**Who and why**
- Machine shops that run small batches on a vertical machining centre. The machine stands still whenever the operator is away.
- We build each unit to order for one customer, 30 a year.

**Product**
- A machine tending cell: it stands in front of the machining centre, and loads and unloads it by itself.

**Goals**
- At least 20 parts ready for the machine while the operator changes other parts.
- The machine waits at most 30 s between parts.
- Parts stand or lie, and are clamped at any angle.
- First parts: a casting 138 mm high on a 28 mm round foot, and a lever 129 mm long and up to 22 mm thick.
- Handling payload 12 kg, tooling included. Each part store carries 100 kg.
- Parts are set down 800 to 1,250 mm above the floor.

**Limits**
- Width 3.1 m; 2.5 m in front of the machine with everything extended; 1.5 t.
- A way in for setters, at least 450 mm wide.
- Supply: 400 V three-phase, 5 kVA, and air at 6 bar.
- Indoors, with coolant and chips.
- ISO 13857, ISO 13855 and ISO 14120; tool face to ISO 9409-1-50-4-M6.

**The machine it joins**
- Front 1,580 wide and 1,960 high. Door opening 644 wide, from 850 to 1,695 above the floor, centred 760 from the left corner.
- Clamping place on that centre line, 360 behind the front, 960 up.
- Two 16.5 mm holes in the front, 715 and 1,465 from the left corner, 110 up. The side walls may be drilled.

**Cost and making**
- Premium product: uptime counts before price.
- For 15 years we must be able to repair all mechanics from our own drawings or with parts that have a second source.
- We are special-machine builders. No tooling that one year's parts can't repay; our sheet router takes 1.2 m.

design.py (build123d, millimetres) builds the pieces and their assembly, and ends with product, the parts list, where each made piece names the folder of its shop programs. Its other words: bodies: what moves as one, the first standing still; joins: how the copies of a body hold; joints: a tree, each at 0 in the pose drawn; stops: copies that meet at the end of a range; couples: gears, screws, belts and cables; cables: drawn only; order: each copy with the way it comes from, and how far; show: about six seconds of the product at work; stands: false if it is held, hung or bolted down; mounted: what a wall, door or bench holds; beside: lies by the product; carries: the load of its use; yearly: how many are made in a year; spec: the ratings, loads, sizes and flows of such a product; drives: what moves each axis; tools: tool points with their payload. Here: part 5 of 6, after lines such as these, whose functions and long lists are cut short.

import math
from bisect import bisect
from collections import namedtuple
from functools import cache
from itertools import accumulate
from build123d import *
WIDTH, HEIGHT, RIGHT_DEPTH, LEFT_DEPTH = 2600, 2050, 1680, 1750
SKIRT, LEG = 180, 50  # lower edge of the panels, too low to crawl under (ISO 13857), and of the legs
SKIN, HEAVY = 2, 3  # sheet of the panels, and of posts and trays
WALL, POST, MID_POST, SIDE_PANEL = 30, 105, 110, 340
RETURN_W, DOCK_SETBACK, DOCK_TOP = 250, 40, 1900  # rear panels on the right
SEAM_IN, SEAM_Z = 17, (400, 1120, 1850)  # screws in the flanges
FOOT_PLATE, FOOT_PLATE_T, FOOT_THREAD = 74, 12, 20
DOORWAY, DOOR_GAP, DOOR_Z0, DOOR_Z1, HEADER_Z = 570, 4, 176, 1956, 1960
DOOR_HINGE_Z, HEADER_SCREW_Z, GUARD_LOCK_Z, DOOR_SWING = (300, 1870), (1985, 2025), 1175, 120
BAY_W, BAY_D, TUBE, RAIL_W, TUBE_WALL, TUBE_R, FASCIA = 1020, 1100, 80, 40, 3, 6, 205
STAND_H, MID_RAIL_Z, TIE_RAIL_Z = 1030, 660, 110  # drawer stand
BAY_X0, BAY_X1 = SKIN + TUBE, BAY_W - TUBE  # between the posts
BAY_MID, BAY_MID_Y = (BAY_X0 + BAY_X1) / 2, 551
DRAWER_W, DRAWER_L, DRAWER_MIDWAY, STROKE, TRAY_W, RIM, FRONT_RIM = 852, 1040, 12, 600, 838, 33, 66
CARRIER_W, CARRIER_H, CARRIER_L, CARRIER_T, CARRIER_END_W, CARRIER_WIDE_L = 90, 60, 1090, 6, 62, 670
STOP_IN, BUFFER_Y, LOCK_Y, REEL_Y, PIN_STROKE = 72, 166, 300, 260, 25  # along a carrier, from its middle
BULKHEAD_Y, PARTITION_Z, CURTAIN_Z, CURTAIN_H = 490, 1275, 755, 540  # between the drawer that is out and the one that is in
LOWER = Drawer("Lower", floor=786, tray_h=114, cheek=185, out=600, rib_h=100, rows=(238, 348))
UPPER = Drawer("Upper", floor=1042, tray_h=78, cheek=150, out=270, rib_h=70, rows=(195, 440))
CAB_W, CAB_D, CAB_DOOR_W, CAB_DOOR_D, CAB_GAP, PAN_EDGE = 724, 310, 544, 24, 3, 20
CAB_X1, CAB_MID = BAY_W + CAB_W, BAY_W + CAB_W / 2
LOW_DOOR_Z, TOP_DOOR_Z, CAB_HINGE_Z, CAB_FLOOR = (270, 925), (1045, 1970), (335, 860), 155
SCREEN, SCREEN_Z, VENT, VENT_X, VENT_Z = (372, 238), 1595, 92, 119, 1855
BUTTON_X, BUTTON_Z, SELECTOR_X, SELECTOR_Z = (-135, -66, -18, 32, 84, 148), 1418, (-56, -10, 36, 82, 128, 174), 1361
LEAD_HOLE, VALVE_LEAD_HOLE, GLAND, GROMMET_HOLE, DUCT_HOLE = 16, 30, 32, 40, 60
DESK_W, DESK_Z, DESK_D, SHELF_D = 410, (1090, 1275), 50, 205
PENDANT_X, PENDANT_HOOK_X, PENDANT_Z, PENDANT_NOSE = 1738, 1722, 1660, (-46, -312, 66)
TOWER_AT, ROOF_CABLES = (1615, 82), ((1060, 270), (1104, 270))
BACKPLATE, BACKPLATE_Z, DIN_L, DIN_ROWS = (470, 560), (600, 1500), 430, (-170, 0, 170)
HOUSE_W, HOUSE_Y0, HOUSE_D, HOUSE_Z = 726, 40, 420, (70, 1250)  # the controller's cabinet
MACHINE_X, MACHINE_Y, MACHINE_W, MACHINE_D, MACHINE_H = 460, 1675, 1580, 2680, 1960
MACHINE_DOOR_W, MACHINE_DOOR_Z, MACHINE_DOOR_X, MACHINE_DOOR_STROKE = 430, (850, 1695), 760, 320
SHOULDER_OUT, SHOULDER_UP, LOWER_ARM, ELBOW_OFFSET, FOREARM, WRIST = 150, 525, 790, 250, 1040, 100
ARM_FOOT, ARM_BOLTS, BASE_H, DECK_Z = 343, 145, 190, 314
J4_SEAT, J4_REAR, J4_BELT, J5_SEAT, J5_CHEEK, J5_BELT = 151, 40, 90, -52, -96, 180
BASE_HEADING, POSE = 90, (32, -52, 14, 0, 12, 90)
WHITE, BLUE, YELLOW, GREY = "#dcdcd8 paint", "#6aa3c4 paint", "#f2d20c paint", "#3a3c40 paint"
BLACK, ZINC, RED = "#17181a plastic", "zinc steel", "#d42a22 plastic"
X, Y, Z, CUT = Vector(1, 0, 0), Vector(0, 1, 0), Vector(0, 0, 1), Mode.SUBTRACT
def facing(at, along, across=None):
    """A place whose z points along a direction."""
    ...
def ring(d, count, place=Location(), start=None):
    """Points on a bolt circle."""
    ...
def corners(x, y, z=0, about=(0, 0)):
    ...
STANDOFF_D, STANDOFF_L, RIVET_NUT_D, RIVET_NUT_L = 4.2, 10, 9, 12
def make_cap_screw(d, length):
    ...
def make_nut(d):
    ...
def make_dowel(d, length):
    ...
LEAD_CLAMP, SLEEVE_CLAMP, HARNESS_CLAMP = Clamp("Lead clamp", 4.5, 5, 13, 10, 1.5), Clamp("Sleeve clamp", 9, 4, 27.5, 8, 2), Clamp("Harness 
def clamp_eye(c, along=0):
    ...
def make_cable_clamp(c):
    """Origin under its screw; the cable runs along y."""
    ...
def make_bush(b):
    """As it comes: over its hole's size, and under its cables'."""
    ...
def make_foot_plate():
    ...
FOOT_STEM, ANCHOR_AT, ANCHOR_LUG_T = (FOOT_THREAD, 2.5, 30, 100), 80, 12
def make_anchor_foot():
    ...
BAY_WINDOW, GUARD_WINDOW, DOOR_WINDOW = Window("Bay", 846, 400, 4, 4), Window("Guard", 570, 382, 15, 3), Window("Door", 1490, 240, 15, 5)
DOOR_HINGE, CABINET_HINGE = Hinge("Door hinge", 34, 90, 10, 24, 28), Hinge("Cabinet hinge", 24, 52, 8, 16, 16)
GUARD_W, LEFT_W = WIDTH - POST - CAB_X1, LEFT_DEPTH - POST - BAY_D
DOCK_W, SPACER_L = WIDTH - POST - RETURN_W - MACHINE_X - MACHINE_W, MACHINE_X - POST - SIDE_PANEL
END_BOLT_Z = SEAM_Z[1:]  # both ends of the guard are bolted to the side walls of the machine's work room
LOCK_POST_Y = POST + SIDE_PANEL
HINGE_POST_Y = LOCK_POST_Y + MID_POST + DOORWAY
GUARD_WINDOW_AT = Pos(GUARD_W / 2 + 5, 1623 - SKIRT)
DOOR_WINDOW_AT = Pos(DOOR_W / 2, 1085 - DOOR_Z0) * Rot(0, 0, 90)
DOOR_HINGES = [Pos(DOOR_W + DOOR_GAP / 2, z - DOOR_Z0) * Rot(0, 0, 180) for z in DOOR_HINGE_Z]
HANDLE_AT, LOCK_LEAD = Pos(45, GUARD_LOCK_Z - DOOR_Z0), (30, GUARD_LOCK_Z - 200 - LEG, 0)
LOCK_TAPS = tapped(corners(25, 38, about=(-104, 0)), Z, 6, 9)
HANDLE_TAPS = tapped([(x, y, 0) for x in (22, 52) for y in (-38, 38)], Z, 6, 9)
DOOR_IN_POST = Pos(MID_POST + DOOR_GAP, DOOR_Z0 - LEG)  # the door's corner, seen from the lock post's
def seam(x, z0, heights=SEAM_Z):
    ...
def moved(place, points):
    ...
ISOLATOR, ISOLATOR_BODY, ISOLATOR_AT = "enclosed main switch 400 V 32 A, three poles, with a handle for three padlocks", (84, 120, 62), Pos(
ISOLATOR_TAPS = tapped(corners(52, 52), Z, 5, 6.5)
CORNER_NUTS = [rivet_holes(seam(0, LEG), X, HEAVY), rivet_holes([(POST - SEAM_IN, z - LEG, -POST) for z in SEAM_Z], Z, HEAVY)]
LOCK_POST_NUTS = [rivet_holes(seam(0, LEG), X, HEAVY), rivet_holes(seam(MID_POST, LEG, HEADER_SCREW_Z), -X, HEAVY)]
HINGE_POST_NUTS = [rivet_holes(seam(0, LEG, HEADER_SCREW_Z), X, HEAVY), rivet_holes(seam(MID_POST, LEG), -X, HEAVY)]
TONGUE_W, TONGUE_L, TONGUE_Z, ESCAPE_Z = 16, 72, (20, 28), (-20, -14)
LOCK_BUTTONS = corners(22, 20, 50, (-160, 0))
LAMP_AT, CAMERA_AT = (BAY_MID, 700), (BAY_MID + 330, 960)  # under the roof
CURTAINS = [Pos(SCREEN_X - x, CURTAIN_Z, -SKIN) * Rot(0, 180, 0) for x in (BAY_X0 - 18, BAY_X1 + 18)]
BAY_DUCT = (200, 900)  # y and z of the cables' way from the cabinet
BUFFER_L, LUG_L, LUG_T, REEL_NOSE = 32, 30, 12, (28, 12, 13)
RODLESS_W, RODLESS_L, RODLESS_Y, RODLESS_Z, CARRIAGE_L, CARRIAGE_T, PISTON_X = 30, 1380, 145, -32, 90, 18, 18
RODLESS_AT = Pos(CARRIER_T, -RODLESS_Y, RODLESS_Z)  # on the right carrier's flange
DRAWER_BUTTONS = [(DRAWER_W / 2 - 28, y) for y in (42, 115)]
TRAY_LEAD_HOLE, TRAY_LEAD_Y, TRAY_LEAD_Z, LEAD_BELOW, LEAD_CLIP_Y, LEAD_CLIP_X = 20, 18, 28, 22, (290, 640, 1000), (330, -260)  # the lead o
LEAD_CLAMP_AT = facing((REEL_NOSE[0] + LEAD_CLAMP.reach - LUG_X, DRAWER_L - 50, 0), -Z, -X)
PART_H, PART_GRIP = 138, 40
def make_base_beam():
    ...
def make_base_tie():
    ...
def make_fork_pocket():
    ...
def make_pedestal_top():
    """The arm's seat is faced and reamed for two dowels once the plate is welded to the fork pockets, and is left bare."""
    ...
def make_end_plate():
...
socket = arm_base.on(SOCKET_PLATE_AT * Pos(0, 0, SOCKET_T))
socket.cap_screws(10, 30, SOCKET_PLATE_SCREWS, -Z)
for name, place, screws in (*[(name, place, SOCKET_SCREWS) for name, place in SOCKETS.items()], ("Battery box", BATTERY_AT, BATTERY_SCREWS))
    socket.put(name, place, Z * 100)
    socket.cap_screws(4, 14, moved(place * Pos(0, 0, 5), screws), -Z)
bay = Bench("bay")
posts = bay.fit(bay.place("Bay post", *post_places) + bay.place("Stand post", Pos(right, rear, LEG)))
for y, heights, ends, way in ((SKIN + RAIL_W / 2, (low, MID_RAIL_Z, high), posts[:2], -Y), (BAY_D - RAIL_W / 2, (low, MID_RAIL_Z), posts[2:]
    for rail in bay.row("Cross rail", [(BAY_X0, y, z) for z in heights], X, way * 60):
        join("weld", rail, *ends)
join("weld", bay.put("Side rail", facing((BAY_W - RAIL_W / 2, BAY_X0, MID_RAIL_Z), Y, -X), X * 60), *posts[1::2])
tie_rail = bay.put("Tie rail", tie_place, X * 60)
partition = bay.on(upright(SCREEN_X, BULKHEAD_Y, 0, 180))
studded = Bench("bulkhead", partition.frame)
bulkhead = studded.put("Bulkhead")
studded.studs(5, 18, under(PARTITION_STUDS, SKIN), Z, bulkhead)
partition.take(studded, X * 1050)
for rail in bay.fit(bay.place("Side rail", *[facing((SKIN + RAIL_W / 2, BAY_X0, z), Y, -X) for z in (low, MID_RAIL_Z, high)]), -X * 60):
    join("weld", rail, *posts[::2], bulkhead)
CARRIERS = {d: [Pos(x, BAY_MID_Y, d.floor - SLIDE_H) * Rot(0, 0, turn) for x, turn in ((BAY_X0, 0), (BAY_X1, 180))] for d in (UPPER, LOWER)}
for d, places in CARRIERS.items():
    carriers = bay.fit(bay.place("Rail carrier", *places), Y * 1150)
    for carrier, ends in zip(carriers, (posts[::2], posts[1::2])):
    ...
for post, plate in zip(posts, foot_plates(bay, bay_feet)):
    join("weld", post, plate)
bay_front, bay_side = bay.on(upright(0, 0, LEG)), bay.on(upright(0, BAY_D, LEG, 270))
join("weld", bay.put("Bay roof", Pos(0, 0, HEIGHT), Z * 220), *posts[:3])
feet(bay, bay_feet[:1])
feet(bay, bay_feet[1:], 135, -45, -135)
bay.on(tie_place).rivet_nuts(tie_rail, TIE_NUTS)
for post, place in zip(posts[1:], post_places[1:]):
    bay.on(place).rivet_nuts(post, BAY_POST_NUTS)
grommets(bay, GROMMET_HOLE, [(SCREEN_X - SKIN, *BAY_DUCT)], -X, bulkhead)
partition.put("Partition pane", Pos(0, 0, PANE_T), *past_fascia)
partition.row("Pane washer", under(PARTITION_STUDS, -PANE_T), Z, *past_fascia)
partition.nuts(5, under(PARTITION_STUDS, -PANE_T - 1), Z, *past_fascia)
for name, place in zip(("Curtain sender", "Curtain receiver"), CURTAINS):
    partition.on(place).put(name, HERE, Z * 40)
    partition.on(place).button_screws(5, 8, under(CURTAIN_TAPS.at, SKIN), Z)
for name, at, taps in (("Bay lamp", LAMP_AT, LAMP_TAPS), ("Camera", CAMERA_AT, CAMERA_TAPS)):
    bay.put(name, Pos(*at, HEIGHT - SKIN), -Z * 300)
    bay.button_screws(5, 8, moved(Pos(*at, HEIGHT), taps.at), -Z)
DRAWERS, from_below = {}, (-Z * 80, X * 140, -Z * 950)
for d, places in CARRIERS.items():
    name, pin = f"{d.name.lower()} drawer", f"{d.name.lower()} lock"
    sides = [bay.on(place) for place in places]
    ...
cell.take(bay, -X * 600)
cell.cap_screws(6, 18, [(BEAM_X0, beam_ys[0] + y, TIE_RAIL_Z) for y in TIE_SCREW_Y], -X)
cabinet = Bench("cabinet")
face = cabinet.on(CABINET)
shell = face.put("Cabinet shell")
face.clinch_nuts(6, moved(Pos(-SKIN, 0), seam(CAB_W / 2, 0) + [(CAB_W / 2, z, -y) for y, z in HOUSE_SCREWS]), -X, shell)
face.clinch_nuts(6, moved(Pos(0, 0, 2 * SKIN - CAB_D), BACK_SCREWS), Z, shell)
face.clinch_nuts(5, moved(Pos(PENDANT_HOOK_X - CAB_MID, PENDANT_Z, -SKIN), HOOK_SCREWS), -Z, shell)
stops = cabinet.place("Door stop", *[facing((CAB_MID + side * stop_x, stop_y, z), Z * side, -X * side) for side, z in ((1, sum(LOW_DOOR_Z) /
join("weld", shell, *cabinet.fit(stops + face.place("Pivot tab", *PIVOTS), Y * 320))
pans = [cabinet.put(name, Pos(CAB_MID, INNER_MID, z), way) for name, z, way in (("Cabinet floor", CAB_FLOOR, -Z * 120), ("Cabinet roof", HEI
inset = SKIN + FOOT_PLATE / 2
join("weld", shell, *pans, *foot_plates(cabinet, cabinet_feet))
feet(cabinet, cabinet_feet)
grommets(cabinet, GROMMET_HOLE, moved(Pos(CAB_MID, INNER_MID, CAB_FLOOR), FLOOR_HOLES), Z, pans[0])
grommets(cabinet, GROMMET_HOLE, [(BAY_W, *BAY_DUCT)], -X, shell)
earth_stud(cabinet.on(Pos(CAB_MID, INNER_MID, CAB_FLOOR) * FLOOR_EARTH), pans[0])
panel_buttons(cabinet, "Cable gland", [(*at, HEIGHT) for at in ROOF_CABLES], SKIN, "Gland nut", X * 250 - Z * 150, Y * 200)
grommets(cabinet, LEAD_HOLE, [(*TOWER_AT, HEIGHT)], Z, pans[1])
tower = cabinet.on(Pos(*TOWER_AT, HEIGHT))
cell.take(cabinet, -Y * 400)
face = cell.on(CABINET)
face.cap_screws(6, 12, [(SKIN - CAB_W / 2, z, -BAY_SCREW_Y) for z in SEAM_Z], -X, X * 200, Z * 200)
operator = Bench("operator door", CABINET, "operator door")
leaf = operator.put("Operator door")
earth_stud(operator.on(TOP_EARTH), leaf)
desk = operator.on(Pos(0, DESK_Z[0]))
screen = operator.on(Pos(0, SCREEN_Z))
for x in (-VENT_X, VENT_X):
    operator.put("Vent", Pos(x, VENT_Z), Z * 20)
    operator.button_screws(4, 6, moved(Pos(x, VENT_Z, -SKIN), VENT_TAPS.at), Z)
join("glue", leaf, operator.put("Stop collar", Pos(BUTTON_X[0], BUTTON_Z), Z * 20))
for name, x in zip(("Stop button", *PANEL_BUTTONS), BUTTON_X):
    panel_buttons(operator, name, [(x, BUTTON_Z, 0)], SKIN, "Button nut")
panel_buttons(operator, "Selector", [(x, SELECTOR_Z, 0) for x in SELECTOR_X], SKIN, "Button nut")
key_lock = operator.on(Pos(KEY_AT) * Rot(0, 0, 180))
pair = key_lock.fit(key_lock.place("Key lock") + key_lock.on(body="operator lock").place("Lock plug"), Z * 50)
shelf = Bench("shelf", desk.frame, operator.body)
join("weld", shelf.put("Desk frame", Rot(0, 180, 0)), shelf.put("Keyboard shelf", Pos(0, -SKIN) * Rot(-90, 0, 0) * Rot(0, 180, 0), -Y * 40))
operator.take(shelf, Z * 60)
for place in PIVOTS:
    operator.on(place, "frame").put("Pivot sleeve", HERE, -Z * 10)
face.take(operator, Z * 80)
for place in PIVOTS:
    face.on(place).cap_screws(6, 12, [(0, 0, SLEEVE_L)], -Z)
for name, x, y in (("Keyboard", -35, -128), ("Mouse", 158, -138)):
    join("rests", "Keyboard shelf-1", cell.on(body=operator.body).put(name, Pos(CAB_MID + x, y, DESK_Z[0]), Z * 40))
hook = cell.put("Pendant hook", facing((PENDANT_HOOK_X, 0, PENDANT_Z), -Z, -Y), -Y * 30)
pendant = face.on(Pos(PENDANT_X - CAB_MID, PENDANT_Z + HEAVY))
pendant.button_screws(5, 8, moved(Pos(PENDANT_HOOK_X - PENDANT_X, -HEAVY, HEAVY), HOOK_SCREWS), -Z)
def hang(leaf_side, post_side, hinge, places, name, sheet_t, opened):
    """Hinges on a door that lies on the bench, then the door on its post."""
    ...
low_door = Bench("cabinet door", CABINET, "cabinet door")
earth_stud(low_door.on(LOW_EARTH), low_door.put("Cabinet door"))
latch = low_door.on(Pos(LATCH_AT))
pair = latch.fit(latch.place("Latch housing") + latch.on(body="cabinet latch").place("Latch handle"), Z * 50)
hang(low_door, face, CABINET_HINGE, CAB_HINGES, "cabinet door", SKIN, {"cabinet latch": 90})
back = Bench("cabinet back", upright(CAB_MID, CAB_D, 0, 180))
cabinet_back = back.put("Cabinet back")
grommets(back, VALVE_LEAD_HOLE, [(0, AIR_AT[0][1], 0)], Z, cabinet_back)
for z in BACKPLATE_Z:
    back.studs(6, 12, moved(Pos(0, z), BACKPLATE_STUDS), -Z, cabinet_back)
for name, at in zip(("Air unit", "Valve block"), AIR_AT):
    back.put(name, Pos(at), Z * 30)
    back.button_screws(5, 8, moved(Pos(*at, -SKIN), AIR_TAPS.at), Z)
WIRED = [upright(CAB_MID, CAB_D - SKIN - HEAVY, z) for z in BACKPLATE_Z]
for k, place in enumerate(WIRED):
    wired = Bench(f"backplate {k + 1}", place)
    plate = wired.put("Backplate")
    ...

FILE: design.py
cell.take(back, Y * 150, Z * 2100)
cell.on(back.frame).button_screws(6, 10, BACK_SCREWS, -Z)


# Guards: pans that are screwed flange to flange from inside.
def seam_screws(wall, x, way, heights=SEAM_Z, z0=SKIRT, length=12):
    wall.cap_screws(6, length, seam(x - way * SKIN, z0, heights), X * way, -Z * 30)


def corner_post(x, y, turn):
    """Origin on the outer corner; its first face runs to -x."""
    post = Bench(f"corner post {turn}", Pos(x, y) * Rot(0, 0, turn))
    outside = post.on(upright(-POST, 0, LEG))
    sheet = outside.put("Corner post")
    foot = [(-HEAVY - FOOT_PLATE / 2, HEAVY + FOOT_PLATE / 2, LEG)]
    join("weld", sheet, post.put("Post cap", Pos(0, 0, HEIGHT), Z * 20), *foot_plates(post, foot))
    outside.rivet_nuts(sheet, *CORNER_NUTS)
    feet(post, foot, 135)
    return post


def mid_post(name, y, foot_y, nuts):
    post = Bench(name.lower())
    outside = post.on(upright(WIDTH, y, LEG, 90))
    sheet = outside.put(name)
    foot = [(WIDTH - HEAVY - FOOT_PLATE / 2, y + foot_y, LEG)]
    join("weld", sheet, *foot_plates(post, foot))
    if name == "Lock post":
        join("weld", sheet, post.put("Door strike", upright(WIDTH - WALL, y + MID_POST, GUARD_LOCK_Z - 300, 90), -X * 20))
        grommets(outside, LEAD_HOLE, [LOCK_LEAD], Z, sheet, HEAVY)
    outside.rivet_nuts(sheet, *nuts)
    feet(post, foot, 135)
    return post


guard = Bench("front guard", upright(CAB_X1, 0, SKIRT))
glaze(guard.on(GUARD_WINDOW_AT), GUARD_WINDOW, guard.put("Front guard"))
wall = cell.on(guard.frame)
wall.take(guard, X * 200)
seam_screws(wall, 0, -1, length=10)
cell.take(corner_post(WIDTH, 0, 0), X * 150)
seam_screws(wall, GUARD_W, 1)

house_x, house_y = CAB_X1 + HOUSE_W / 2, HOUSE_Y0 + SKIN + HOUSE_IN_D / 2
house = Bench("controller cabinet")
shell = house.put("Controller shell", upright(house_x, HOUSE_Y0, 0))
house_feet = corners(HOUSE_W / 2 - inset, HOUSE_D / 2 - inset, HOUSE_Z[0], (house_x, HOUSE_Y0 + HOUSE_D / 2))
join("weld", shell, *[house.put(name, Pos(house_x, house_y, z), Y * 450) for name, z in (("Controller floor", HOUSE_FLOOR), ("Controller roof", HOUSE_Z[1]))], *foot_plates(house, house_feet))
feet(house, house_feet)
earth_stud(house.on(Pos(house_x, house_y, HOUSE_FLOOR) * HOUSE_EARTH), "Controller floor-1", HEAVY)
floor = house.on(Pos(house_x, house_y, HOUSE_FLOOR) * CONTROLLER_AT)
floor.put("Arm controller", HERE, Y * 450)
floor.button_screws(8, 12, under(CONTROLLER_TAPS.at, HEAVY), Z)
cell.take(house, Z * 130, Y * 80, X * 800)
cell.cap_screws(6, 10, [(CAB_X1 + SKIN, y, z) for y, z in HOUSE_SCREWS], -X)
grommets(cell, DUCT_HOLE, [(CAB_X1 + SKIN, *DUCT_AT)], X, "Cabinet shell-1", 2 * SKIN)
cover = Bench("controller cover", upright(house_x, HOUSE_Y0 + HOUSE_D, 0, 180))
sheet = cover.put("Controller cover")
for side in (-1, 1):
    cover.clinch_nuts(6, seam(side * (HOUSE_IN_W / 2 - SKIN), 0, COVER_SCREW_Z), -X * side, sheet)
grommets(cover, DUCT_HOLE, [(*COVER_CABLE, 0)], Z, sheet)
cell.take(cover, Y * 35, X * 800)
for side in (-1, 1):
    cell.on(cover.frame).button_screws(6, 10, seam(side * HOUSE_W / 2, 0, COVER_SCREW_Z), -X * side)

# The arm is lowered onto its pedestal.
cell.take(arm, Z * 1900)
for at in corners(ARM_BOLTS, ARM_BOLTS, FOOT_T):
    cell.on(ARM_BASE).cap_screws(16, 45, [at], -Z, X * at[0])

# Hand: gripper A carries a blank, gripper B is free for the finished part.
hand = cell.on(FLANGE, "hand")
hand.put("Hand wedge", HERE, Z * 60)
hand.cap_screws(6, 18, ring(50, 4, Pos(0, 0, WEDGE_SIDE)), -Z)
cable_clamp(hand.on(HAND_CLAMP_AT), SLEEVE_CLAMP, 10)
for letter, place in zip("AB", GRIPPER_AT):
    gripper, pair = hand.on(place), (f"jaw {letter}", f"counter jaw {letter}")
    sides = [gripper.on(Rot(0, 0, turn), name) for turn, name in zip((0, 180), pair)]
    sync = gripper.on(body=f"pinion {letter}")
    case, pinion, *jaws = gripper.fit(gripper.place("Gripper body") + sync.place("Gripper pinion") + sides[0].place("Gripper jaw") + sides[1].place("Gripper jaw"), Z * 60)
    gripper.cap_screws(5, 30, moved(Pos(0, 0, 23), GRIPPER_SCREWS), -Z)
    fingers = [side.put("Finger", Pos(0, 0, JAW_TOP), Z * 30) for side in sides]
    for side, jaw in zip(sides, jaws):
        side.cap_screws(4, 14, moved(Pos(0, 0, JAW_TOP + FINGER_FOOT[1]), FINGER_SCREWS), -Z)
        joint(side.body, "slide", side, "hand", side.body, Y, (0, 0, 38), **({"range": [0 if letter == "A" else -JAW_SQUEEZE, JAW_OPEN]} if side is sides[0] else {}))
    joint(sync.body, "hinge", sync, "hand", sync.body, Z)
    geared(sync.body, pair[0], math.degrees(1 / RACK), pinion, jaws[0])
    geared(pair[1], sync.body, math.radians(RACK), jaws[1], pinion)
    DRIVES.append({"joint": pair[0], "by": [case, jaws[0]], "rated": 140, "peak": 140, "speed": 100})
    stop(pair[0], JAW_OPEN, jaws[0], case)
    if letter == "A":
        blank = gripper.put("Standing workpiece", Pos(0, 0, JAW_TOP + FINGER_L - 30 + PART_H) * Rot(0, 180, 0), Z * 60)
        stop(pair[0], 0, blank, fingers[0])
    else:
        stop(pair[0], -JAW_SQUEEZE, jaws[0], case)

# The right wall with its door, then the left wall.
wall = cell.on(upright(WIDTH, POST, SKIRT, 90))
wall.put("Side panel", HERE, Z * 60)
seam_screws(wall, 0, -1)
cell.take(mid_post("Lock post", LOCK_POST_Y, HEAVY + FOOT_PLATE / 2, LOCK_POST_NUTS), Y * 150)
seam_screws(wall, SIDE_PANEL, 1)
header = cell.on(upright(WIDTH, LOCK_POST_Y + MID_POST, HEADER_Z, 90))
header.put("Door header", HERE, Z * 60)
seam_screws(header, 0, -1, HEADER_SCREW_Z, HEADER_Z)
cell.take(mid_post("Hinge post", HINGE_POST_Y, MID_POST - HEAVY - FOOT_PLATE / 2, HINGE_POST_NUTS), X * 150)
seam_screws(header, DOORWAY, 1, HEADER_SCREW_Z, HEADER_Z)
wall = cell.on(upright(WIDTH, HINGE_POST_Y + MID_POST, SKIRT, 90))
rear_panel = wall.put("Side panel", HERE, Z * 60)
seam_screws(wall, 0, -1)
cell.take(corner_post(WIDTH, RIGHT_DEPTH, 90), Y * 150)
seam_screws(wall, SIDE_PANEL, 1)
notice = wall.on(Pos(SIDE_PANEL - 20, 1630 - SKIRT))
join("glue", rear_panel, notice.fit(notice.place("Notice frame") + notice.place("Notice sheet"), Z * 20)[0])
wall = cell.on(upright(WIDTH - POST, RIGHT_DEPTH, SKIRT, 180))
wall.put("Return panel", HERE, Z * 60)
seam_screws(wall, 0, -1)
docking = wall.on(Pos(RETURN_W, 0, DOCK_SETBACK))
docking.put("Docking panel", HERE, Z * 60)
seam_screws(wall, RETURN_W, 1)
wall.nuts(6, seam(RETURN_W + SKIN, SKIRT), X, -Z * 30)

door = Bench("door", upright(WIDTH, LOCK_POST_Y, LEG, 90) * DOOR_IN_POST, "door")
glaze(door.on(DOOR_WINDOW_AT), DOOR_WINDOW, door.put("Access door"))
handle = door.on(HANDLE_AT)
pair = handle.fit(handle.place("Handle module") + handle.on(body="door lever").place("Door lever") + handle.place("Handle plate"), Z * 40)[:2]
handle.button_screws(6, 10, under(HANDLE_TAPS.at, SKIN), Z)
inside = handle.on(body="door lever")
inside.put("Escape lever", HERE, -Z * 20)
inside.button_screws(5, 10, [(0, 0, ESCAPE_Z[0])], Z)
hang(door, cell.on(door.frame), DOOR_HINGE, DOOR_HINGES, "door", HEAVY, {"door lever": 90})
joint("door lever", "hinge", handle, "door", "door lever", -Z, range=[0, 90], holds_by=pair)
for at in (0, 90):
    stop("door lever", at, *pair)
stop("door", 0, "Access door-1", "Door strike-1")
lock = cell.on(handle.frame)
lock.fit(lock.place("Locking module") + [lock.place(name, Pos(p))[0] for name, p in zip(2 * ["Green lock button"] + 2 * ["Amber lock button"], LOCK_BUTTONS)], -X * 60)
lock.button_screws(6, 10, under(LOCK_TAPS.at, HEAVY), Z, -Z * 40, Y * 1000)

wall = cell.on(upright(0, BAY_D + LEFT_W, SKIRT, 270))
wall.put("Left panel", HERE, Z * 60)
seam_screws(wall, LEFT_W, 1)
isolator = wall.on(ISOLATOR_AT)
isolator.fit(isolator.place("Isolator") + isolator.place("Isolator handle"), Z * 80)
isolator.button_screws(5, 8, under(ISOLATOR_TAPS.at, SKIN), Z)
cell.take(corner_post(0, LEFT_DEPTH, 180), Y * 150)
seam_screws(wall, 0, -1)
wall = cell.on(upright(POST + SIDE_PANEL, LEFT_DEPTH, SKIRT, 180))
wall.put("Side panel", HERE, Z * 60)
seam_screws(wall, SIDE_PANEL, 1)

# The cell docks on the machine with two pins, and the guard's ends are bolted to it; the nuts go in by the machine's right door.
host = cell.on(Pos(MACHINE_X, MACHINE_Y))
parts = [host.place(f"Machine {name}")[0] for name in ("body", "bellows", "column", "spindle motor", "table", "spindle", "tower", "handles", "stop", "switch", "brace", "sign")]
for name, turn in (("right machine door", 0), ("left machine door", 180)):
    slider = host.on(Pos(MACHINE_DOOR_X, 17, sum(MACHINE_DOOR_Z) / 2) * Rot(0, turn, 0), name)
    parts += slider.place("Machine door") + slider.place("Machine door pane")
    joint(name, "slide", slider, "frame", name, X, range=[0, MACHINE_DOOR_STROKE], holds_by="load")  # the machine's own cylinders move and hold its doors
    for at in (0, MACHINE_DOOR_STROKE):
        stop(name, at, parts[-2], parts[0])
host.fit(parts, Y * 400)
wall.row("Guard spacer", seam(0, SKIRT, END_BOLT_Z), -X, -Z * 120)
for end, x, way, gap, length, to_door in ((docking, DOCK_W, 1, 0, 20, 600), (wall, 0, -1, SPACER_L, 35, -900)):
    seam_screws(end, x, way, END_BOLT_Z, length=length)
    end.nuts(6, seam(x + way * (gap + HOST_WALL), SKIRT, END_BOLT_Z), X * way, Z * 50, X * to_door, -Y * 200, -Z * 160, Y * 1300)
    cell.steps[-1]["aside"] = {f"Machine {name}-1": X * MACHINE_DOOR_STROKE for name in ("door", "door pane")}

# Anchors hold the base frame against the arm's emergency stops, the bay in its place beside the arm, and each post of the guard against a push.
anchor_places = [(place * Pos(ANCHOR_AT, 0)).position for place in PLACES["Anchor foot"]]
for points, *moves in ((anchor_places[:1], Z * 2200), (anchor_places[1:6], Z * 500, -X * 120, Z * 1700), (anchor_places[6:7], Z * 60, -Y * 200), (anchor_places[7:9], Z * 60, -Y * 1100), (anchor_places[9:], Z * 2200)):
    cell.row("Floor anchor", points, Z, *moves)


# ---------------------------------------------------------------- cables and hoses
CABLES = []
POWER, SIGNAL, AIR, EARTH = "black rubber", "#6f7378 plastic", "#2a78d0 plastic", "#8fb52a plastic"


def cable(d, finish, *runs, bend=4):
    """Straight runs between corners, each rounded to so many diameters or as far as its legs allow."""
    stations = [s for run in runs for s in run]
    legs = [b - a for (_, a), (_, b) in zip(stations, stations[1:])]
    through = [[*stations[0], legs[0].normalized()]]
    for k, ((body, at), a, b) in enumerate(zip(stations[1:], legs, legs[1:])):
        room = min(a.length / (2 if k else 1), b.length / (2 if k < len(legs) - 2 else 1))
        trim = min(max(bend * d * math.tan(math.radians(a.get_angle(b)) / 2), 1), room)
        through += [[body, at - a.normalized() * trim, a.normalized()], [body, at + b.normalized() * trim, b.normalized()]]
    through.append([*stations[-1], legs[-1].normalized()])
    CABLES.append({"d": d, "finish": finish, "through": [p for p, q in zip(through, [*through[1:], None]) if q is None or (p[1] - q[1]).length > 0.5]})


def arc(r, angles, place):
    return [(place * Rot(0, 0, a) * Pos(r, 0)).position for a in angles]


def to_plug(axis, reach):
    """Into the top of a motor's plug."""
    case, m = MOTORS[axis]
    return case.on(plug_seat(m)).via(*[(0, 0, PLUGS[m][1] + z) for z in (reach, 0)])


# In the arm: one hybrid cable a motor (power, brake, encoder) and a sleeve for the hand, side by side through J1.
J1_LANES = {"J1": (-13, -4), "J2": (0, 14), "J3": (12, 5), "J4": (-11, 9), "J5": (-4, -14), "J6": (5, -14), "hand": (12, -6)}
HYBRID_D, SLEEVE_D, ROUND_J3 = {LARGE: 10, MEDIUM: 9, SMALL: 6, MINI: 6}, 9, Rot(90, 0, 0)
J2_LOOP_AT, J2_LOOP_R = Pos(-160, 0, 530) * Rot(90, 0, 0), 190  # 940 from the clamp to the lower arm; leaning right forward, the arm takes 880 of it
J3_LOOP = ((205, -45), (220, -70), (185, -90), (130, -115), (130, -160))  # radius and angle about J3; it hangs slack enough to wind a full turn round the reducer
J3_MOTOR_LOOP = ((110, -55, -150), (110, -40, -290), (30, 60, -330), (0, 140, -260))  # the cable of J3's own motor winds the other way
SPIRAL_R, SPIRAL_TURN = R6.circle / 2 + SLEEVE_CLAMP.reach, 960  # the sleeve is set to a spiral that holds its shape; J6 winds it to a radius of 45, clear of the flange
SPIRAL_X = [(J6_AT * Pos(0, 0, R6.flange) * Pos(clamp_eye(SLEEVE_CLAMP))).position.X, WRIST + (HAND_CLAMP_AT * Pos(clamp_eye(SLEEVE_CLAMP))).position.Z]
SPIRAL = [arc(SPIRAL_R + 2, [180 / R6.count + a], facing((SPIRAL_X[0] + (SPIRAL_X[1] - SPIRAL_X[0]) * a / (SPIRAL_TURN - 60), 0, 0), X, Y))[0] for a in range(45, SPIRAL_TURN - 59, 15)]


def through_base(lane):
    x, y = J1_LANES[lane]
    z, turn = SOCKET_Z + SOCKETS["Signal socket" if lane == "hand" else "Arm socket"].position.Y, (Rot(0, 0, POSE[0]) * Pos(x, y)).position
    return arm_base.via((SOCKET_FACE - SOCKET_T + 10, 1.5 * y, z - x / 2), (turn.X, turn.Y, z - x), (turn.X, turn.Y, BASE_H - 20)) + arm.via((x, y, DECK_Z + 62))


def through_lower_arm(lane, leave=True):
    """The clamp on the deck, a bow behind J2, the lower arm's hollow, and a loop round J3."""
    u, v = ARM_LANES[lane]
    (first, last), side, eye = ARM_WINDOWS, -98 + v, (HARNESS_AT * Pos(clamp_eye(HARNESS_CLAMP))).position + Vector(0, v, -u)
    return (arm.via(eye + Vector(58 + v, 0, 6), eye + X * 12, eye - X * 20, *moved(Pos(0, side), arc(J2_LOOP_R + u, range(255, 74, -30), J2_LOOP_AT)))
            + lower.via((first + u, 8 + v, -50), (first + u, 8 + v, 52 - u), (last - u, 8 + v, 52 - u), (last - u, 8 + v, -40 - u))
            + elbow.via(*[arc(r + 0.8 * u, [a], Pos(0, side) * ROUND_J3)[0] for r, a in (J3_LOOP if leave else J3_LOOP[:1])]))


def into_elbow(lane):
    u, v = ARM_LANES[lane]
    return through_lower_arm(lane) + elbow.via((-120 - u, -116 + v, 90)) + j4_plate.on(ELBOW_WAY).via(*[(*ELBOW_LANES[lane], z) for z in (52, -24)])

def through_j4(lane):
    x, z = ELBOW_LANES[lane]
    y = 2 - x
    return into_elbow(lane) + elbow.via((J4_REAR - J4_PLATE_T - ELBOW_CABLE[2] + x, y, ELBOW_OFFSET + z - 8), (J4_REAR - 14, y, ELBOW_OFFSET + z)) + forearm.via((J4_SEAT + 60, y, z), (600, y, z))


def out_of_forearm(lane, out=95):
    x, z = WRIST_LANES[lane]
    return through_j4(lane) + forearm.via(*[(WRIST_CABLE[0] + x, y, z) for y in (0, out - 2 * x)])


def arm_cable(axis, reach, *runs):
    cable(HYBRID_D[MOTORS[axis][1]], POWER, through_base(axis), *runs, to_plug(axis, reach))


for case, m in MOTORS.values():
    cable(3, SIGNAL, case.via(*[(0, 0.54 * m.side, z - m.stack) for z in (2, 0.1 * m.side - m.brake - m.cap / 2)]))
arm_cable("J1", 55, arm.via((-20, 70, DECK_Z + 110), (-20, 190, DECK_Z + 130)))
arm_cable("J2", 55, arm.via((10, 120, DECK_Z + 56)))
arm_cable("J3", 55, through_lower_arm("J3", False), elbow.via(*J3_MOTOR_LOOP))
arm_cable("J4", 24, into_elbow("J4"))
arm_cable("J5", 26, out_of_forearm("J5", 76), forearm.via((WRIST_CABLE[0] + 28, 68, 70)))
arm_cable("J6", 45, out_of_forearm("J6"), forearm.via((900, 120, -6)))
hand_clamp = hand.on(HAND_CLAMP_AT)
SLEEVE_END = (HAND_CLAMP_AT * Pos(clamp_eye(SLEEVE_CLAMP, 14))).position
cable(SLEEVE_D, POWER, through_base("hand"), out_of_forearm("hand"), forearm.via((900, 140, -20)), wrist.via((20, 130, -60)), wrist_clamp.via(*[clamp_eye(SLEEVE_CLAMP, y) for y in (-70, 20)]),
      wrist.via(*SPIRAL), hand_clamp.via(*[clamp_eye(SLEEVE_CLAMP, y) for y in (-30, 14)]))
for place, side in zip(GRIPPER_AT, (1, -1)):
    for y in (-14, 4):
        cable(3, AIR, hand.via(SLEEVE_END, (34, -44, -5), *[(36, -62, 6 - y / 4), (-72, -62 - y / 2, 4)] * (side < 0), *[(72, -46 - y / 2, -4)] * (side > 0)), hand.on(place).via((62, y, 16), (42, y, 16)), bend=6)
    cable(2.5, SIGNAL, hand.via(SLEEVE_END, (30, -46, -3), *[(30, -66, 30), (0, -66, 60)] * (side < 0)), hand.on(place).via((0, -side * 56, 10), (0, -side * 36, 10)))
cable(2, RED, socket.via((BATTERY_AT.position.X - 18, 0, 12), *[Vector(BATTERY_LEAD) + Z * z for z in (12, -24)], *[SOCKETS["Signal socket"].position + Vector(24, 0, z) for z in (-24, -10)]))


# In the cabinet: wires arch from terminal to terminal.
def terminal(name, side, shift=0, copy=0, out=45):
    """From a device's upper (1) or lower (-1) terminals, out to the front."""
    d = DEVICES[name]
    plate, rail, x = d.at[copy]
    x, y = x + shift, DIN_ROWS[rail] + side * 0.38 * d.h
    return cell.on(WIRED[plate]).via((x, y, 0.62 * d.deep), (x, y, 100 + out))


def wire(d, finish, a, *rest):
    cable(d, finish, a, *rest[:-1], rest[-1][::-1], bend=3.5)


def on_door(x, z, deep, out):
    return operator.via((x, z, -deep), (x, z, -out))


def from_door(lane, d, finish, end, *start):
    """From the operator door to a terminal, by a loop that hangs beside the pivots."""
    x, z, out, low = PIVOT_X - 30 - 8 * (lane % 3), start[-1][1].Z, 72 + 9 * (lane // 3), TOP_DOOR_Z[0] + 40 - 8 * (lane % 3)
    wire(d, finish, list(start), operator.via((x, max(z, low + 130), -out), (x, low, -out)), face.via((2 * PIVOT_X + 10 - x, low, -out), (2 * PIVOT_X + 10 - x, end[1][1].Z - 40, -out)), end)


def on_board(x, y):
    return cell.on(WIRED[1] * Pos(*BOARD_AT, STANDOFF_L - HEAVY + BOARD_T)).via((x, y, 0), (x, y, 130))


wire(7, POWER, terminal("Breaker", -1, 12, out=70), terminal("Supply breaker", -1, 18, out=70))
wire(9, POWER, terminal("Breaker", 1), terminal("Contactor", 1))
wire(8, POWER, terminal("Contactor", -1, -14), terminal("Contactor", -1, 14, 1))
wire(6, POWER, terminal("Supply breaker", 1, out=80), terminal("Power supply", 1, out=80))
wire(6, RED, terminal("Power supply", -1), terminal("Fuse module", -1, 15))
wire(6, RED, terminal("Fuse module", 1, out=60), terminal("Terminal block", 1, -30, out=60))
wire(6, RED, terminal("Terminal block", 1, 30, out=110), terminal("Terminal block", -1, -50, 2, out=110))
for k, name in enumerate(("PLC", "Safety controller", "Network switch", "Vision computer")):
    wire(4, RED, terminal("Terminal block", 1, 16 * k - 50, 2, 40 + 8 * k), terminal(name, -1, -12, out=40 + 8 * k))
for k, name in enumerate(("PLC", "Safety controller", "Vision computer")):
    wire(5, "#2f9e55 plastic", terminal("Network switch", 1, 12 * k - 12, out=30 + 12 * k), terminal(name, 1, 20, out=30 + 12 * k))
for k in (0, 1):
    wire(4, YELLOW, terminal("Safety controller", -1, 10 + 12 * k, out=80), terminal("Contactor", 1, 14, k, 80))
wire(6, SIGNAL, terminal("PLC", -1, 50, out=75), on_board(0, TERMINAL_Y))
# The machine's terminals: to the relay board, the PLC's inputs, the safety controller's inputs, and a contact in each safety relay.
wire(6, SIGNAL, terminal("Terminal block", 1, 52, 3), on_board(0, -TERMINAL_Y))
wire(6, SIGNAL, terminal("Terminal block", 1, -52, 3, 60), terminal("PLC", -1, 66, out=60))
wire(5, YELLOW, terminal("Terminal block", 1, -34, 3, 55), terminal("Safety controller", -1, 0, out=55))
for k in (0, 1):
    wire(4, YELLOW, terminal("Terminal block", 1, 22 + 12 * k, 3, 62), terminal("Safety relay", -1, 0, k, 62))
    wire(4, YELLOW, terminal("Safety controller", 1, 8 * k, out=72 + 8 * k), terminal("Safety relay", 1, 0, k, 72 + 8 * k))
wire(8, SIGNAL, terminal("PLC", -1, 25, out=90), terminal("Terminal block", 1, 0, 1, 90))
from_door(0, 6, SIGNAL, terminal("Vision computer", -1, 30, out=85), *on_door(-120, SCREEN_Z - 40, 46, 72))
from_door(6, 4, YELLOW, terminal("Safety controller", -1, -26, out=95), *on_door(BUTTON_X[0], BUTTON_Z, 44, 90))
for k, (xs, z) in enumerate(((SELECTOR_X, SELECTOR_Z), (BUTTON_X[1:], BUTTON_Z))):
    from_door(3 + k, 5, SIGNAL, terminal("Terminal block", 1, 30 + 19 * k, 2, 90), *on_door(xs[0] - 5, z, 44, 81))
    for a, b in zip(xs, xs[1:]):
        wire(3, SIGNAL, on_door(a + 5, z, 44, 62), on_door(b - 5, z, 44, 62))
    from_door(1 + k, 3, SIGNAL, terminal("Terminal block", -1, 20 + 19 * k, 2, 90), *on_door(xs[-1] + 5, z, 44, 72))  # the row's 0 V
cable(5, SIGNAL, terminal("PLC", 1, -30, out=70), cell.via((*TOWER_AT, HEIGHT - 120), (*TOWER_AT, HEIGHT + 128)))
for k, (x, out) in enumerate(((-35, 58), (158, 86))):
    lead = operator.via((x, DESK_Z[0] + 8, out), (x, DESK_Z[0] + 8, 28), (x / 60, DESK_Z[0] + 30, 25), (x / 60, DESK_Z[0] + 30, -90))
    from_door(7 + k, 3, POWER, terminal("Vision computer", -1, 45 + x / 20, out=105), *lead)
for plate, copy in (("Backplate-1", 0), ("Backplate-2", 2)):
    wire(4, EARTH, terminal("Terminal block", -1, -58, copy, 0), EARTHS[plate])
from_door(5, 4, EARTH, terminal("Terminal block", -1, -30, 2, 60), *EARTHS["Operator door-1"])
wire(4, EARTH, terminal("Terminal block", -1, -40, 0, 30), EARTHS["Cabinet floor-1"])
wire(4, EARTH, terminal("Terminal block", -1, -22, 0, 60), face.via((-300, 760, -110), (-290, 640, -60)), low_door.via((-230, 680, -40)), EARTHS["Cabinet door-1"])
wire(4, EARTH, terminal("Terminal block", -1, 55, 1, 20), cell.via(*[(CAB_X1 + x, DUCT_AT[0] - 16, DUCT_AT[1]) for x in (-90, 50)]), EARTHS["Controller floor-1"])

# From the machine over the roof: the mains, by way of the isolator; the interface with its stop chain; and the air.
ROOF_RUN = ((1010, 280, 2250), (730, 330, 2230), (581, 390, 2090), (348, 276, 2062), (148, 269, 2062), (80, 664, 2062), (250, 890, 2062))
COIL = [(450 + x, 890 + y, HEIGHT + 14 + 3 * k) for k, (x, y, _) in enumerate(arc(185, range(135, -300, -45), HERE))]
TO_MACHINE = ((470, 1380, 2040), (MACHINE_X + 10, MACHINE_Y - 70, MACHINE_H + 44), (MACHINE_X + 16, MACHINE_Y + 6, MACHINE_H))
switched = cell.via((300, 1060, 2066), (320, 1230, 2050), (250, 1280, 1860)) + isolator.via(*[(0, ISOLATOR_BODY[1] / 2 + y, -34) for y in (120, 0)])
for k, ((x, y), inside, beyond) in enumerate(zip(ROOF_CABLES, (terminal("Breaker", -1, -6, out=70), terminal("Terminal block", 1, 0, 3, 70)), (switched, cell.via(*moved(Pos(24, 20, 3), COIL), *TO_MACHINE)))):
    cable(20, POWER, inside, cell.via((x, 150, inside[1][1].Z + 120), (x, y - 110, 1850), (x, y, 1940), (x, y, 2190), *moved(Pos(24 * k, 20 * k, 3 * k), ROOF_RUN)), beyond, bend=12)
cable(20, POWER, cell.via((MACHINE_X, MACHINE_Y + 22, 500), (46, MACHINE_Y + 22, 500)), isolator.via(*[(0, -ISOLATOR_BODY[1] / 2 - y, -34) for y in (700, 0)]), bend=6)

# The machine's own cables and hoses.
for finish, *points in (("#f07a1e plastic", (1080, 1600, 2100), (1200, 1700, 2020), (1260, 1700, 1870), (1180, 1700, 1700)), ("#f07a1e plastic", (980, 2500, 2090), (1110, 2500, 2030), (1300, 2500, 1860)),
                        ("#2f9e55 plastic", (980, 2480, 2010), (1150, 2480, 1950), (1280, 2470, 1860)), (AIR, (1330, 2480, 1860), (1400, 2480, 1930), (1520, 2560, 1920), (1540, 2600, 1860))):
    cable(26, finish, host.via(*points), bend=8)

# The pendant's cable lies in loops on the floor, and goes under the guard to the controller.
FLOOR_LOOPS = ((1640, -25), (1500, 80), (1360, -10), (1400, -230), (1550, -285), (1730, -180), (2075, 50), (1960, 130), (1730, -20), (1740, -160), (2015, -235),
               (2350, -115), (2370, 10), (2230, 110), (1850, 110), (2010, -90), (2180, -110), (2260, 60), (2300, 300), (2150, 510))
controller = cell.on(Pos(house_x, house_y, HOUSE_FLOOR) * CONTROLLER_AT)
cover_hole = Vector(house_x - COVER_CABLE[0], HOUSE_Y0 + HOUSE_D, COVER_CABLE[1])


def from_controller(x, z):
    """From the controller's side, out through its cabinet's cover."""
    hole = cover_hole + Vector(x, 0, z)
    side = controller.at((-235, 70 + 2 * x, 0))
    return cell.via((side.X, side.Y, hole.Z), (hole.X, side.Y, hole.Z), (hole.X, hole.Y + 70, hole.Z))


cable(10, POWER, pendant.via(PENDANT_NOSE, Vector(PENDANT_NOSE) - Y * 120), cell.via((1630, -66, 660), (1570, -66, 260), (1690, -40, 40), *[(x, y, 5 + 10 * (k % 3 == 1)) for k, (x, y) in enumerate(FLOOR_LOOPS)], (1900, 515, 40)),
      from_controller(12, 10)[::-1], bend=40)
for k, (d, place) in enumerate(zip((18, 12), SOCKETS.values())):
    cable(d, POWER, from_controller(-8, 18 * k - 6), cell.via((1700, 540 + 22 * k, 260 + 18 * k), (1480, 540 + 22 * k, 320 + 30 * k)), socket.on(place).via(*[(0, 0, SOCKET_H + z) for z in (90, 0)]))
# To the arm's controller: its power, its signals, the pendant's stop and enabling switch with the position monitor, and the network.
DUCT_LANES = ((12, POWER, terminal("Contactor", 1, -12, 1), (0, 10)), (8, SIGNAL, terminal("Terminal block", -1, 40, 1), (0, -12)),
              (7, YELLOW, terminal("Safety controller", 1, -30, out=92), (16, 8)), (5, "#2f9e55 plastic", terminal("Network switch", -1, 12, out=84), (16, -8)))
for d, finish, start, (y, z) in DUCT_LANES:
    y, z = DUCT_AT[0] + y, DUCT_AT[1] + z
    cable(d, finish, start, cell.via((CAB_X1 - 90, start[1][1].Y, start[1][1].Z - 30), (CAB_X1 - 90, y, z), (CAB_X1 + 50, y, z)), controller.via((-235, y - house_y + 20, z - HOUSE_FLOOR)))

# The guard lock.
floor_hole = Vector(CAB_MID + FLOOR_HOLES[1][0], INNER_MID + FLOOR_HOLES[1][1])
cable(7, POWER, terminal("Safety controller", 1, -20, out=110), cell.via((floor_hole.X + 90, floor_hole.Y, 1700), (floor_hole.X + 90, floor_hole.Y, 300), floor_hole + Z * 220, floor_hole + Z * 30, (CAB_X1 + 150, 140, 30),
      (WIDTH - 60, 200, 30), (WIDTH - 50, LOCK_POST_Y + 30, 200), *[(WIDTH + x, LOCK_POST_Y + LOCK_LEAD[0], LOCK_LEAD[1] + LEG) for x in (-50, 30)]), lock.via((-129, -120, 24), (-129, -82, 24)))

# Air: from the machine to the regulator, the valves, the drawers' cylinders and the arm's socket.
air, valves = [back.on(Pos(at)) for at in AIR_AT]
cable(8, POWER, cell.via(*moved(Pos(-16, 4), TO_MACHINE[::-1]), (420, 1090, 2056), *moved(Pos(12, 10, 18), ROOF_RUN[::-1]), (1066, CAB_D + 8, 2190), (1070, CAB_D + 14, 1900), (1130, CAB_D + 14, 480), (1620, CAB_D + 30, 480)),
      air.via((-120, 0, 33), (-65, 0, 33)), bend=24)
cable(8, AIR, air.via((65, 0, 20)), valves.via((-65, 0, 20)))
cable(10, AIR, valves.via((0, 45, 14), (0, 150, 14)), socket.on(SOCKETS["Signal socket"]).via(*[(-8, 0, SOCKET_H + z) for z in (130, 0)]))
AIR_LEADS = ((6, SIGNAL, terminal("Terminal block", -1, -40, 1), (0, -8), valves.via((-58.5, -25, 48))), (4, YELLOW, terminal("Safety controller", -1, 30, out=68), (-4, 9), air.via((65, 16, 48))),
             (4, SIGNAL, terminal("Terminal block", -1, -20, 1), (4, 9), air.via((65, -16, 48))))  # the valves, the dump valve, the pressure switch
for d, finish, start, (x, y), end in AIR_LEADS:
    cable(d, finish, start, back.via(*[(x, AIR_AT[0][1] + y, z) for z in (-150, 48)]), end)

# In the bay: lamp, camera, light curtain, and for each drawer its cylinder's switches, its lock and its buttons.
BAY_LANES, RISER, UNDER = iter(range(12)), BAY_W - 55, MID_RAIL_Z - 70


def into_bay(behind, start=None):
    """From the cabinet to the room before or behind the bulkhead; gives the run, and where it ends."""
    k = next(BAY_LANES)
    y, z, _ = (Pos(BAY_DUCT) * Rot(0, 0, 30 * k) * Pos(12.5, 0)).position
    way = [(BAY_W - 22, y, z), (BAY_W - 22 + (y - BAY_DUCT[0]) / 2, BULKHEAD_Y + 20, z), (RISER, BULKHEAD_Y + 50 + 6 * k, z)] if behind else [(RISER - 6, y, z)]
    return (start or terminal("Terminal block", 1, 9 * k - 52, 1, 50 + 4 * k)) + cell.via((BAY_W + 90, y, z), *way), way[-1][1]


def to_left_carrier(run, y, carrier, *points):
    """Under the drawers, up the left wall, and under the carrier's flange."""
    far = carrier.at(points[0]).Y
    return run + cell.via((RISER, y, UNDER), (BAY_X0 - 20, y, UNDER), (BAY_X0 - 20, far, UNDER)) + carrier.via((-20, *points[0][1:]), *points)


run, y = into_bay(True)
cable(5, SIGNAL, run, cell.via((RISER, LAMP_AT[1], 1100), (RISER, LAMP_AT[1], HEIGHT - 20), (LAMP_AT[0] + 350, LAMP_AT[1], HEIGHT - 20)))
run, y = into_bay(True, terminal("Vision computer", -1, 12, out=60))
cable(5, SIGNAL, run, cell.via((RISER, LAMP_AT[1] - 20, 1100), (RISER, LAMP_AT[1] + 40, HEIGHT - 40), (RISER, CAMERA_AT[1], HEIGHT - 30), (CAMERA_AT[0] + 32, CAMERA_AT[1], HEIGHT - 30)))
for k, place in enumerate(CURTAINS):
    run, y = into_bay(False, terminal("Safety controller", -1, -18 - 14 * k, out=102 + 8 * k))
    cable(5, YELLOW, run, cell.via((RISER - 6, y, UNDER - 12)), partition.on(place).via((0, UNDER - 12 - CURTAIN_Z, 15), (0, 0, 15)))
for n, (d, drawer) in enumerate(DRAWERS.items()):
    left_side, rodless = cell.on(CARRIERS[d][0]), cell.on(CARRIERS[d][1] * RODLESS_AT)
    for k, end in enumerate((STROKE, -STROKE)):
        run, y = into_bay(True)
        x, far = RODLESS_W / 2 + 5.5 * (1 - k), BAY_D + 30 + 16 * n + 8 * k
        cable(3, POWER, run, cell.via((RISER, y, UNDER), (BAY_X1 - 20, y + 60, UNDER), (BAY_X1 - 20, far, UNDER), (RISER, far, UNDER), (RISER, far, rodless.at().Z + 17.5)),
              rodless.via((x, BAY_MID_Y + RODLESS_Y - far, 17.5), (RODLESS_W / 2, end - 14 * math.copysign(1, end), 17.5)))
        cable(6, AIR, valves.via(*[(16 * n + 8 * k - 54, y, 14) for y in (45, 150 + 8 * k)]), cell.via(*[(x - 16 * n - 8 * k, y, UNDER - 30) for x, y in ((BAY_W + 30, 540), (BAY_X1 - 10, 800), (BAY_X1 - 10, BAY_D + 100))]),
              rodless.via(*[(x, -RODLESS_L / 2 - 40 - 16 * n - 8 * k, z) for x, z in ((-30, UNDER - rodless.at().Z), (-30, 12 * k - 6), (RODLESS_W / 2, 12 * k - 6))], (RODLESS_W / 2, -RODLESS_L / 2, 12 * k - 6)))
        run = valves.via(*[(30 + 16 * n + 8 * k, y, 14) for y in (45, 150 + 8 * k)])
        x = STOP_IN + 8 - 16 * k
        cable(6, AIR, to_left_carrier(run, BULKHEAD_Y + 140 + 16 * n + 8 * k, left_side, (x, LOCK_Y - 90 + 8 * k - 16 * n, -76), (x, LOCK_Y - 66, -30), (x, LOCK_Y - 30, -30)))
    cable(4, SIGNAL, to_left_carrier(*into_bay(True), left_side, (26, LOCK_Y - 8 * n, -76), (26, LOCK_Y, -44), (STOP_IN - 18, LOCK_Y, -44)))
    cable(4.5, POWER, to_left_carrier(*into_bay(False), left_side, (STOP_IN - 14, 10 * n - REEL_Y, -76), (STOP_IN - 14, 10 * n - REEL_Y, -CARRIER_T - 34)))
    # From the reel under the tray to its rear wall, and forward in clips along its right side.
    x, y, z = TRAY_W / 2 + 3.2, d.cheek + TRAY_LEAD_Y, d.tray_h - LEAD_BELOW
    eye = (LEAD_CLAMP_AT * Pos(clamp_eye(LEAD_CLAMP))).position
    cable(4.5, POWER, left_side.on(Pos(STOP_IN, -REEL_Y, -CARRIER_T)).via(REEL_NOSE),
          drawer.via(eye - Y * 20, (eye.X, DRAWER_L + 8, eye.Z), (eye.X, DRAWER_L + 3.2, z), (x - 24, DRAWER_L + 3.2, z), (x + 1, DRAWER_L + 4, z), (x, DRAWER_L - 24, z), (x, y + 46, z), (x + 6, y + 3, TRAY_LEAD_Z + 2),
                     (x - 20, y - 6, TRAY_LEAD_Z - 4), (*DRAWER_BUTTONS[1], TRAY_LEAD_Z - 6), (*DRAWER_BUTTONS[1], d.tray_h - 32)), bend=3)


TAUGHT = {"over drawer": (16, 9, -23, 34, 46, -142), "over nest": (22.2, 15.9, -20.6, 34.3, 35.1, -141.9), "nest": (22.22, 15.6, -16.69, 36.39, 32.18, -144.86),
          "before doors": (-10, 2, -20, -19, 41, -62), "over vice": (-24.3, 41.1, -30.3, -15.2, 9.1, -70.3), "vice": (-24.3, 42.6, -27.2, -19.1, 4.7, -66.2),
          "behind bay": (27, 25, -20, -7, 104, -99), "over lever": (48, 33.8, -16.1, 8.6, 90.5, -79.6), "lever": (47.96, 36.8, -13.19, 8.48, 84.69, -80.49)}


def move(seconds, point=None, **others):
    axes = {f"J{k + 1}": angle for k, angle in enumerate(TAUGHT.get(point, ()))}
    return {"move": {**axes, **{name.replace("_", " "): value for name, value in others.items()}}, "seconds": seconds}


def machine_doors(at):
    return {"right machine door": at, "left machine door": at}


SHOW = [move(0.7, upper_drawer=UPPER.out + STROKE), move(0.3, "over drawer", upper_lock=PIN_STROKE),
        move(0.3, "over nest", jaw_A=JAW_OPEN), move(0.25, "nest"), move(0.15, jaw_A=0), move(0.25, "over nest"), move(0.25, "over drawer"),
        move(0.5, "before doors", **machine_doors(MACHINE_DOOR_STROKE)), move(0.5, "over vice"), move(0.25, "vice"), move(0.15, jaw_A=JAW_OPEN), move(0.2, "over vice"),
        move(0.5, "before doors", upper_lock=0), move(0.9, upper_drawer=UPPER.out - STROKE, lower_drawer=LOWER.out + STROKE, **machine_doors(0)),
        move(0.5, "behind bay", lower_lock=PIN_STROKE, jaw_A=0, jaw_B=JAW_OPEN), move(0.5, "over lever"), move(0.25, "lever"), move(0.15, jaw_B=0)]

if __name__ == "__main__":
    assembly = Compound(children=[
        *[place * make_base_beam() for place in PLACES["Base beam"]],  # Base beam
        *[place * make_base_tie() for place in PLACES["Base tie"]],  # Base tie
        *[place * make_fork_pocket() for place in PLACES["Fork pocket"]],  # Fork pocket
        PLACES["Pedestal top"][0] * make_pedestal_top(),  # Pedestal top-1
        PLACES["Tread plate"][0] * make_tread_plate(),  # Tread plate-1
        PLACES["End plate"][0] * make_end_plate(),  # End plate-1
        *[place * make_foot_plate() for place in PLACES["Foot plate"]],  # Foot plate
        *[place * make_docking_bracket() for place in PLACES["Docking bracket"]],  # Docking bracket
        *[place * make_dowel(16, 40) for place in PLACES["Dowel 16x40"]],  # Dowel 16x40
        *[place * make_nut(20) for place in PLACES["Lock nut M20"]],  # Lock nut M20
        *[place * make_anchor_foot() for place in PLACES["Anchor foot"]],  # Anchor foot
        *[place * make_dowel(12, 35) for place in PLACES["Dowel 12x35"]],  # Dowel 12x35
        PLACES["Wrist housing"][0] * make_wrist_housing(),  # Wrist housing-1
        PLACES["J6 case"][0] * make_reducer_case(R6),  # J6 case-1
        PLACES["J6 input"][0] * make_reducer_input(R6),  # J6 input-1
        PLACES["J6 output"][0] * make_reducer_output(R6),  # J6 output-1
        PLACES["J6 seal"][0] * make_lip_seal(R6),  # J6 seal-1
        PLACES["J6 bearing"][0] * make_main_bearing(R6),  # J6 bearing-1
        *[place * make_cap_screw(4, 18) for place in PLACES["Cap screw M4x18"]],  # Cap screw M4x18
        *[place * make_cable_clamp(SLEEVE_CLAMP) for place in PLACES["Sleeve clamp"]],  # Sleeve clamp
        PLACES["Cap screw M4x20"][0] * make_cap_screw(4, 20),  # Cap screw M4x20-1
        *[place * make_stator(MINI) for place in PLACES["Mini stator"]],  # Mini stator
        *[place * make_rotor(MINI) for place in PLACES["Mini rotor"]],  # Mini rotor
        *[place * make_brake(MINI) for place in PLACES["Mini brake"]],  # Mini brake
        *[place * make_encoder(MINI) for place in PLACES["Mini encoder"]],  # Mini encoder
        *[place * make_motor_bearing(MINI) for place in PLACES["Mini motor bearing"]],  # Mini motor bearing
        *[place * make_cap_screw(4, 12) for place in PLACES["Cap screw M4x12"]],  # Cap screw M4x12
        *[place * make_motor_plug(MINI) for place in PLACES["Mini plug"]],  # Mini plug
        *[place * make_bush(PLUG_BUSH) for place in PLACES["Plug bush"]],  # Plug bush
        PLACES["J5 case"][0] * make_reducer_case(R5),  # J5 case-1
        PLACES["J5 input"][0] * make_reducer_input(R5),  # J5 input-1
        PLACES["J5 output"][0] * make_reducer_output(R5),  # J5 output-1
        PLACES["J5 seal"][0] * make_lip_seal(R5),  # J5 seal-1
        PLACES["J5 bearing"][0] * make_main_bearing(R5),  # J5 bearing-1
        *[place * make_cap_screw(5, 18) for place in PLACES["Cap screw M5x18"]],  # Cap screw M5x18
        PLACES["Wrist gasket"][0] * make_wrist_gasket(),  # Wrist gasket-1
        PLACES["Wrist cover"][0] * make_wrist_cover(),  # Wrist cover-1
        PLACES["Tool flange"][0] * make_tool_flange(),  # Tool flange-1
        *[place * make_cap_screw(4, 10) for place in PLACES["Cap screw M4x10"]],  # Cap screw M4x10
        PLACES["Dowel 6x14"][0] * make_dowel(6, 14),  # Dowel 6x14-1
        PLACES["Forearm"][0] * make_forearm(),  # Forearm-1
        PLACES["J4 cable tube"][0] * make_j4_cable_tube(),  # J4 cable tube-1
        PLACES["J4 case"][0] * make_reducer_case(R4),  # J4 case-1
        PLACES["J4 input"][0] * make_reducer_input(R4),  # J4 input-1
        PLACES["J4 output"][0] * make_reducer_output(R4),  # J4 output-1
        PLACES["J4 seal"][0] * make_lip_seal(R4),  # J4 seal-1
        PLACES["J4 bearing"][0] * make_main_bearing(R4),  # J4 bearing-1
        *[place * make_cap_screw(6, 25) for place in PLACES["Cap screw M6x25"]],  # Cap screw M6x25
        *[place * make_cap_screw(5, 20) for place in PLACES["Cap screw M5x20"]],  # Cap screw M5x20
        PLACES["J5 motor plate"][0] * make_j5_motor_plate(),  # J5 motor plate-1
        PLACES["J5 motor pulley"][0] * make_pulley(J5_TEETH[0], MINI, False),  # J5 motor pulley-1
        PLACES["J5 input pulley"][0] * make_pulley(J5_TEETH[1], MINI, True),  # J5 input pulley-1
        PLACES["J5 belt"][0] * make_belt(J5_TEETH, J5_BELT, 9),  # J5 belt-1
        PLACES["Forearm bush"][0] * make_bush(FOREARM_BUSH),  # Forearm bush-1
        PLACES["Belt gasket"][0] * make_belt_gasket(),  # Belt gasket-1
        PLACES["Belt cover"][0] * make_belt_cover(),  # Belt cover-1
        PLACES["Elbow"][0] * make_elbow(),  # Elbow-1
        PLACES["J3 case"][0] * make_reducer_case(R3),  # J3 case-1
        PLACES["J3 input"][0] * make_reducer_input(R3),  # J3 input-1
        PLACES["J3 output"][0] * make_reducer_output(R3),  # J3 output-1
        PLACES["J3 seal"][0] * make_lip_seal(R3),  # J3 seal-1
        *[place * make_main_bearing(R3) for place in PLACES["J3 bearing"]],  # J3 bearing
        *[place * make_cap_screw(8, 30) for place in PLACES["Cap screw M8x30"]],  # Cap screw M8x30
        PLACES["Medium stator"][0] * make_stator(MEDIUM),  # Medium stator-1
        PLACES["Medium rotor"][0] * make_rotor(MEDIUM),  # Medium rotor-1
        PLACES["Medium brake"][0] * make_brake(MEDIUM),  # Medium brake-1
        PLACES["Medium encoder"][0] * make_encoder(MEDIUM),  # Medium encoder-1
        *[place * make_motor_bearing(MEDIUM) for place in PLACES["Medium motor bearing"]],  # Medium motor bearing
        *[place * make_cap_screw(6, 20) for place in PLACES["Cap screw M6x20"]],  # Cap screw M6x20
        PLACES["Medium plug"][0] * make_motor_plug(MEDIUM),  # Medium plug-1
        PLACES["Small stator"][0] * make_stator(SMALL),  # Small stator-1
        PLACES["Small rotor"][0] * make_rotor(SMALL),  # Small rotor-1
        PLACES["Small brake"][0] * make_brake(SMALL),  # Small brake-1
        PLACES["Small encoder"][0] * make_encoder(SMALL),  # Small encoder-1
        *[place * make_motor_bearing(SMALL) for place in PLACES["Small motor bearing"]],  # Small motor bearing
        PLACES["J4 motor plate"][0] * make_j4_motor_plate(),  # J4 motor plate-1
        *[place * make_cap_screw(4, 14) for place in PLACES["Cap screw M4x14"]],  # Cap screw M4x14
        PLACES["J4 motor pulley"][0] * make_pulley(J4_TEETH[0], SMALL, True),  # J4 motor pulley-1
        PLACES["J4 belt"][0] * make_belt(J4_TEETH, J4_BELT, 15),  # J4 belt-1
        PLACES["J4 input pulley"][0] * make_pulley(J4_TEETH[1], SMALL, False),  # J4 input pulley-1
        *[place * make_cap_screw(4, 25) for place in PLACES["Cap screw M4x25"]],  # Cap screw M4x25
        *[place * make_cap_screw(5, 16) for place in PLACES["Cap screw M5x16"]],  # Cap screw M5x16
        PLACES["Small plug"][0] * make_motor_plug(SMALL),  # Small plug-1
        PLACES["Elbow cover"][0] * make_elbow_cover(),  # Elbow cover-1
        *[place * make_cap_screw(5, 12) for place in PLACES["Cap screw M5x12"]],  # Cap screw M5x12
        PLACES["Elbow bush"][0] * make_bush(ELBOW_BUSH),  # Elbow bush-1
        PLACES["Turret"][0] * make_turret(),  # Turret-1
        *[place * make_tube_seal() for place in PLACES["Tube seal"]],  # Tube seal
        PLACES["Grease nipple"][0] * make_grease_nipple(),  # Grease nipple-1
        PLACES["Set screw M8x10"][0] * make_set_screw(8, 10),  # Set screw M8x10-1
        PLACES["Harness clamp"][0] * make_cable_clamp(HARNESS_CLAMP),  # Harness clamp-1
        PLACES["Cap screw M8x12"][0] * make_cap_screw(8, 12),  # Cap screw M8x12-1
        PLACES["J1 case"][0] * make_reducer_case(R1),  # J1 case-1
        PLACES["J1 input"][0] * make_reducer_input(R1),  # J1 input-1
        PLACES["J1 output"][0] * make_reducer_output(R1),  # J1 output-1
        PLACES["J1 seal"][0] * make_lip_seal(R1),  # J1 seal-1
        *[place * make_main_bearing(R1) for place in PLACES["J1 bearing"]],  # J1 bearing
        PLACES["J1 wheel"][0] * make_j1_wheel(),  # J1 wheel-1
        *[place * make_cap_screw(5, 25) for place in PLACES["Cap screw M5x25"]],  # Cap screw M5x25
        PLACES["J1 stop"][0] * make_j1_stop(),  # J1 stop-1
        *[place * make_cap_screw(10, 60) for place in PLACES["Cap screw M10x60"]],  # Cap screw M10x60
        *[place * make_cap_screw(10, 40) for place in PLACES["Cap screw M10x40"]],  # Cap screw M10x40
        *[place * make_stator(LARGE) for place in PLACES["Large stator"]],  # Large stator
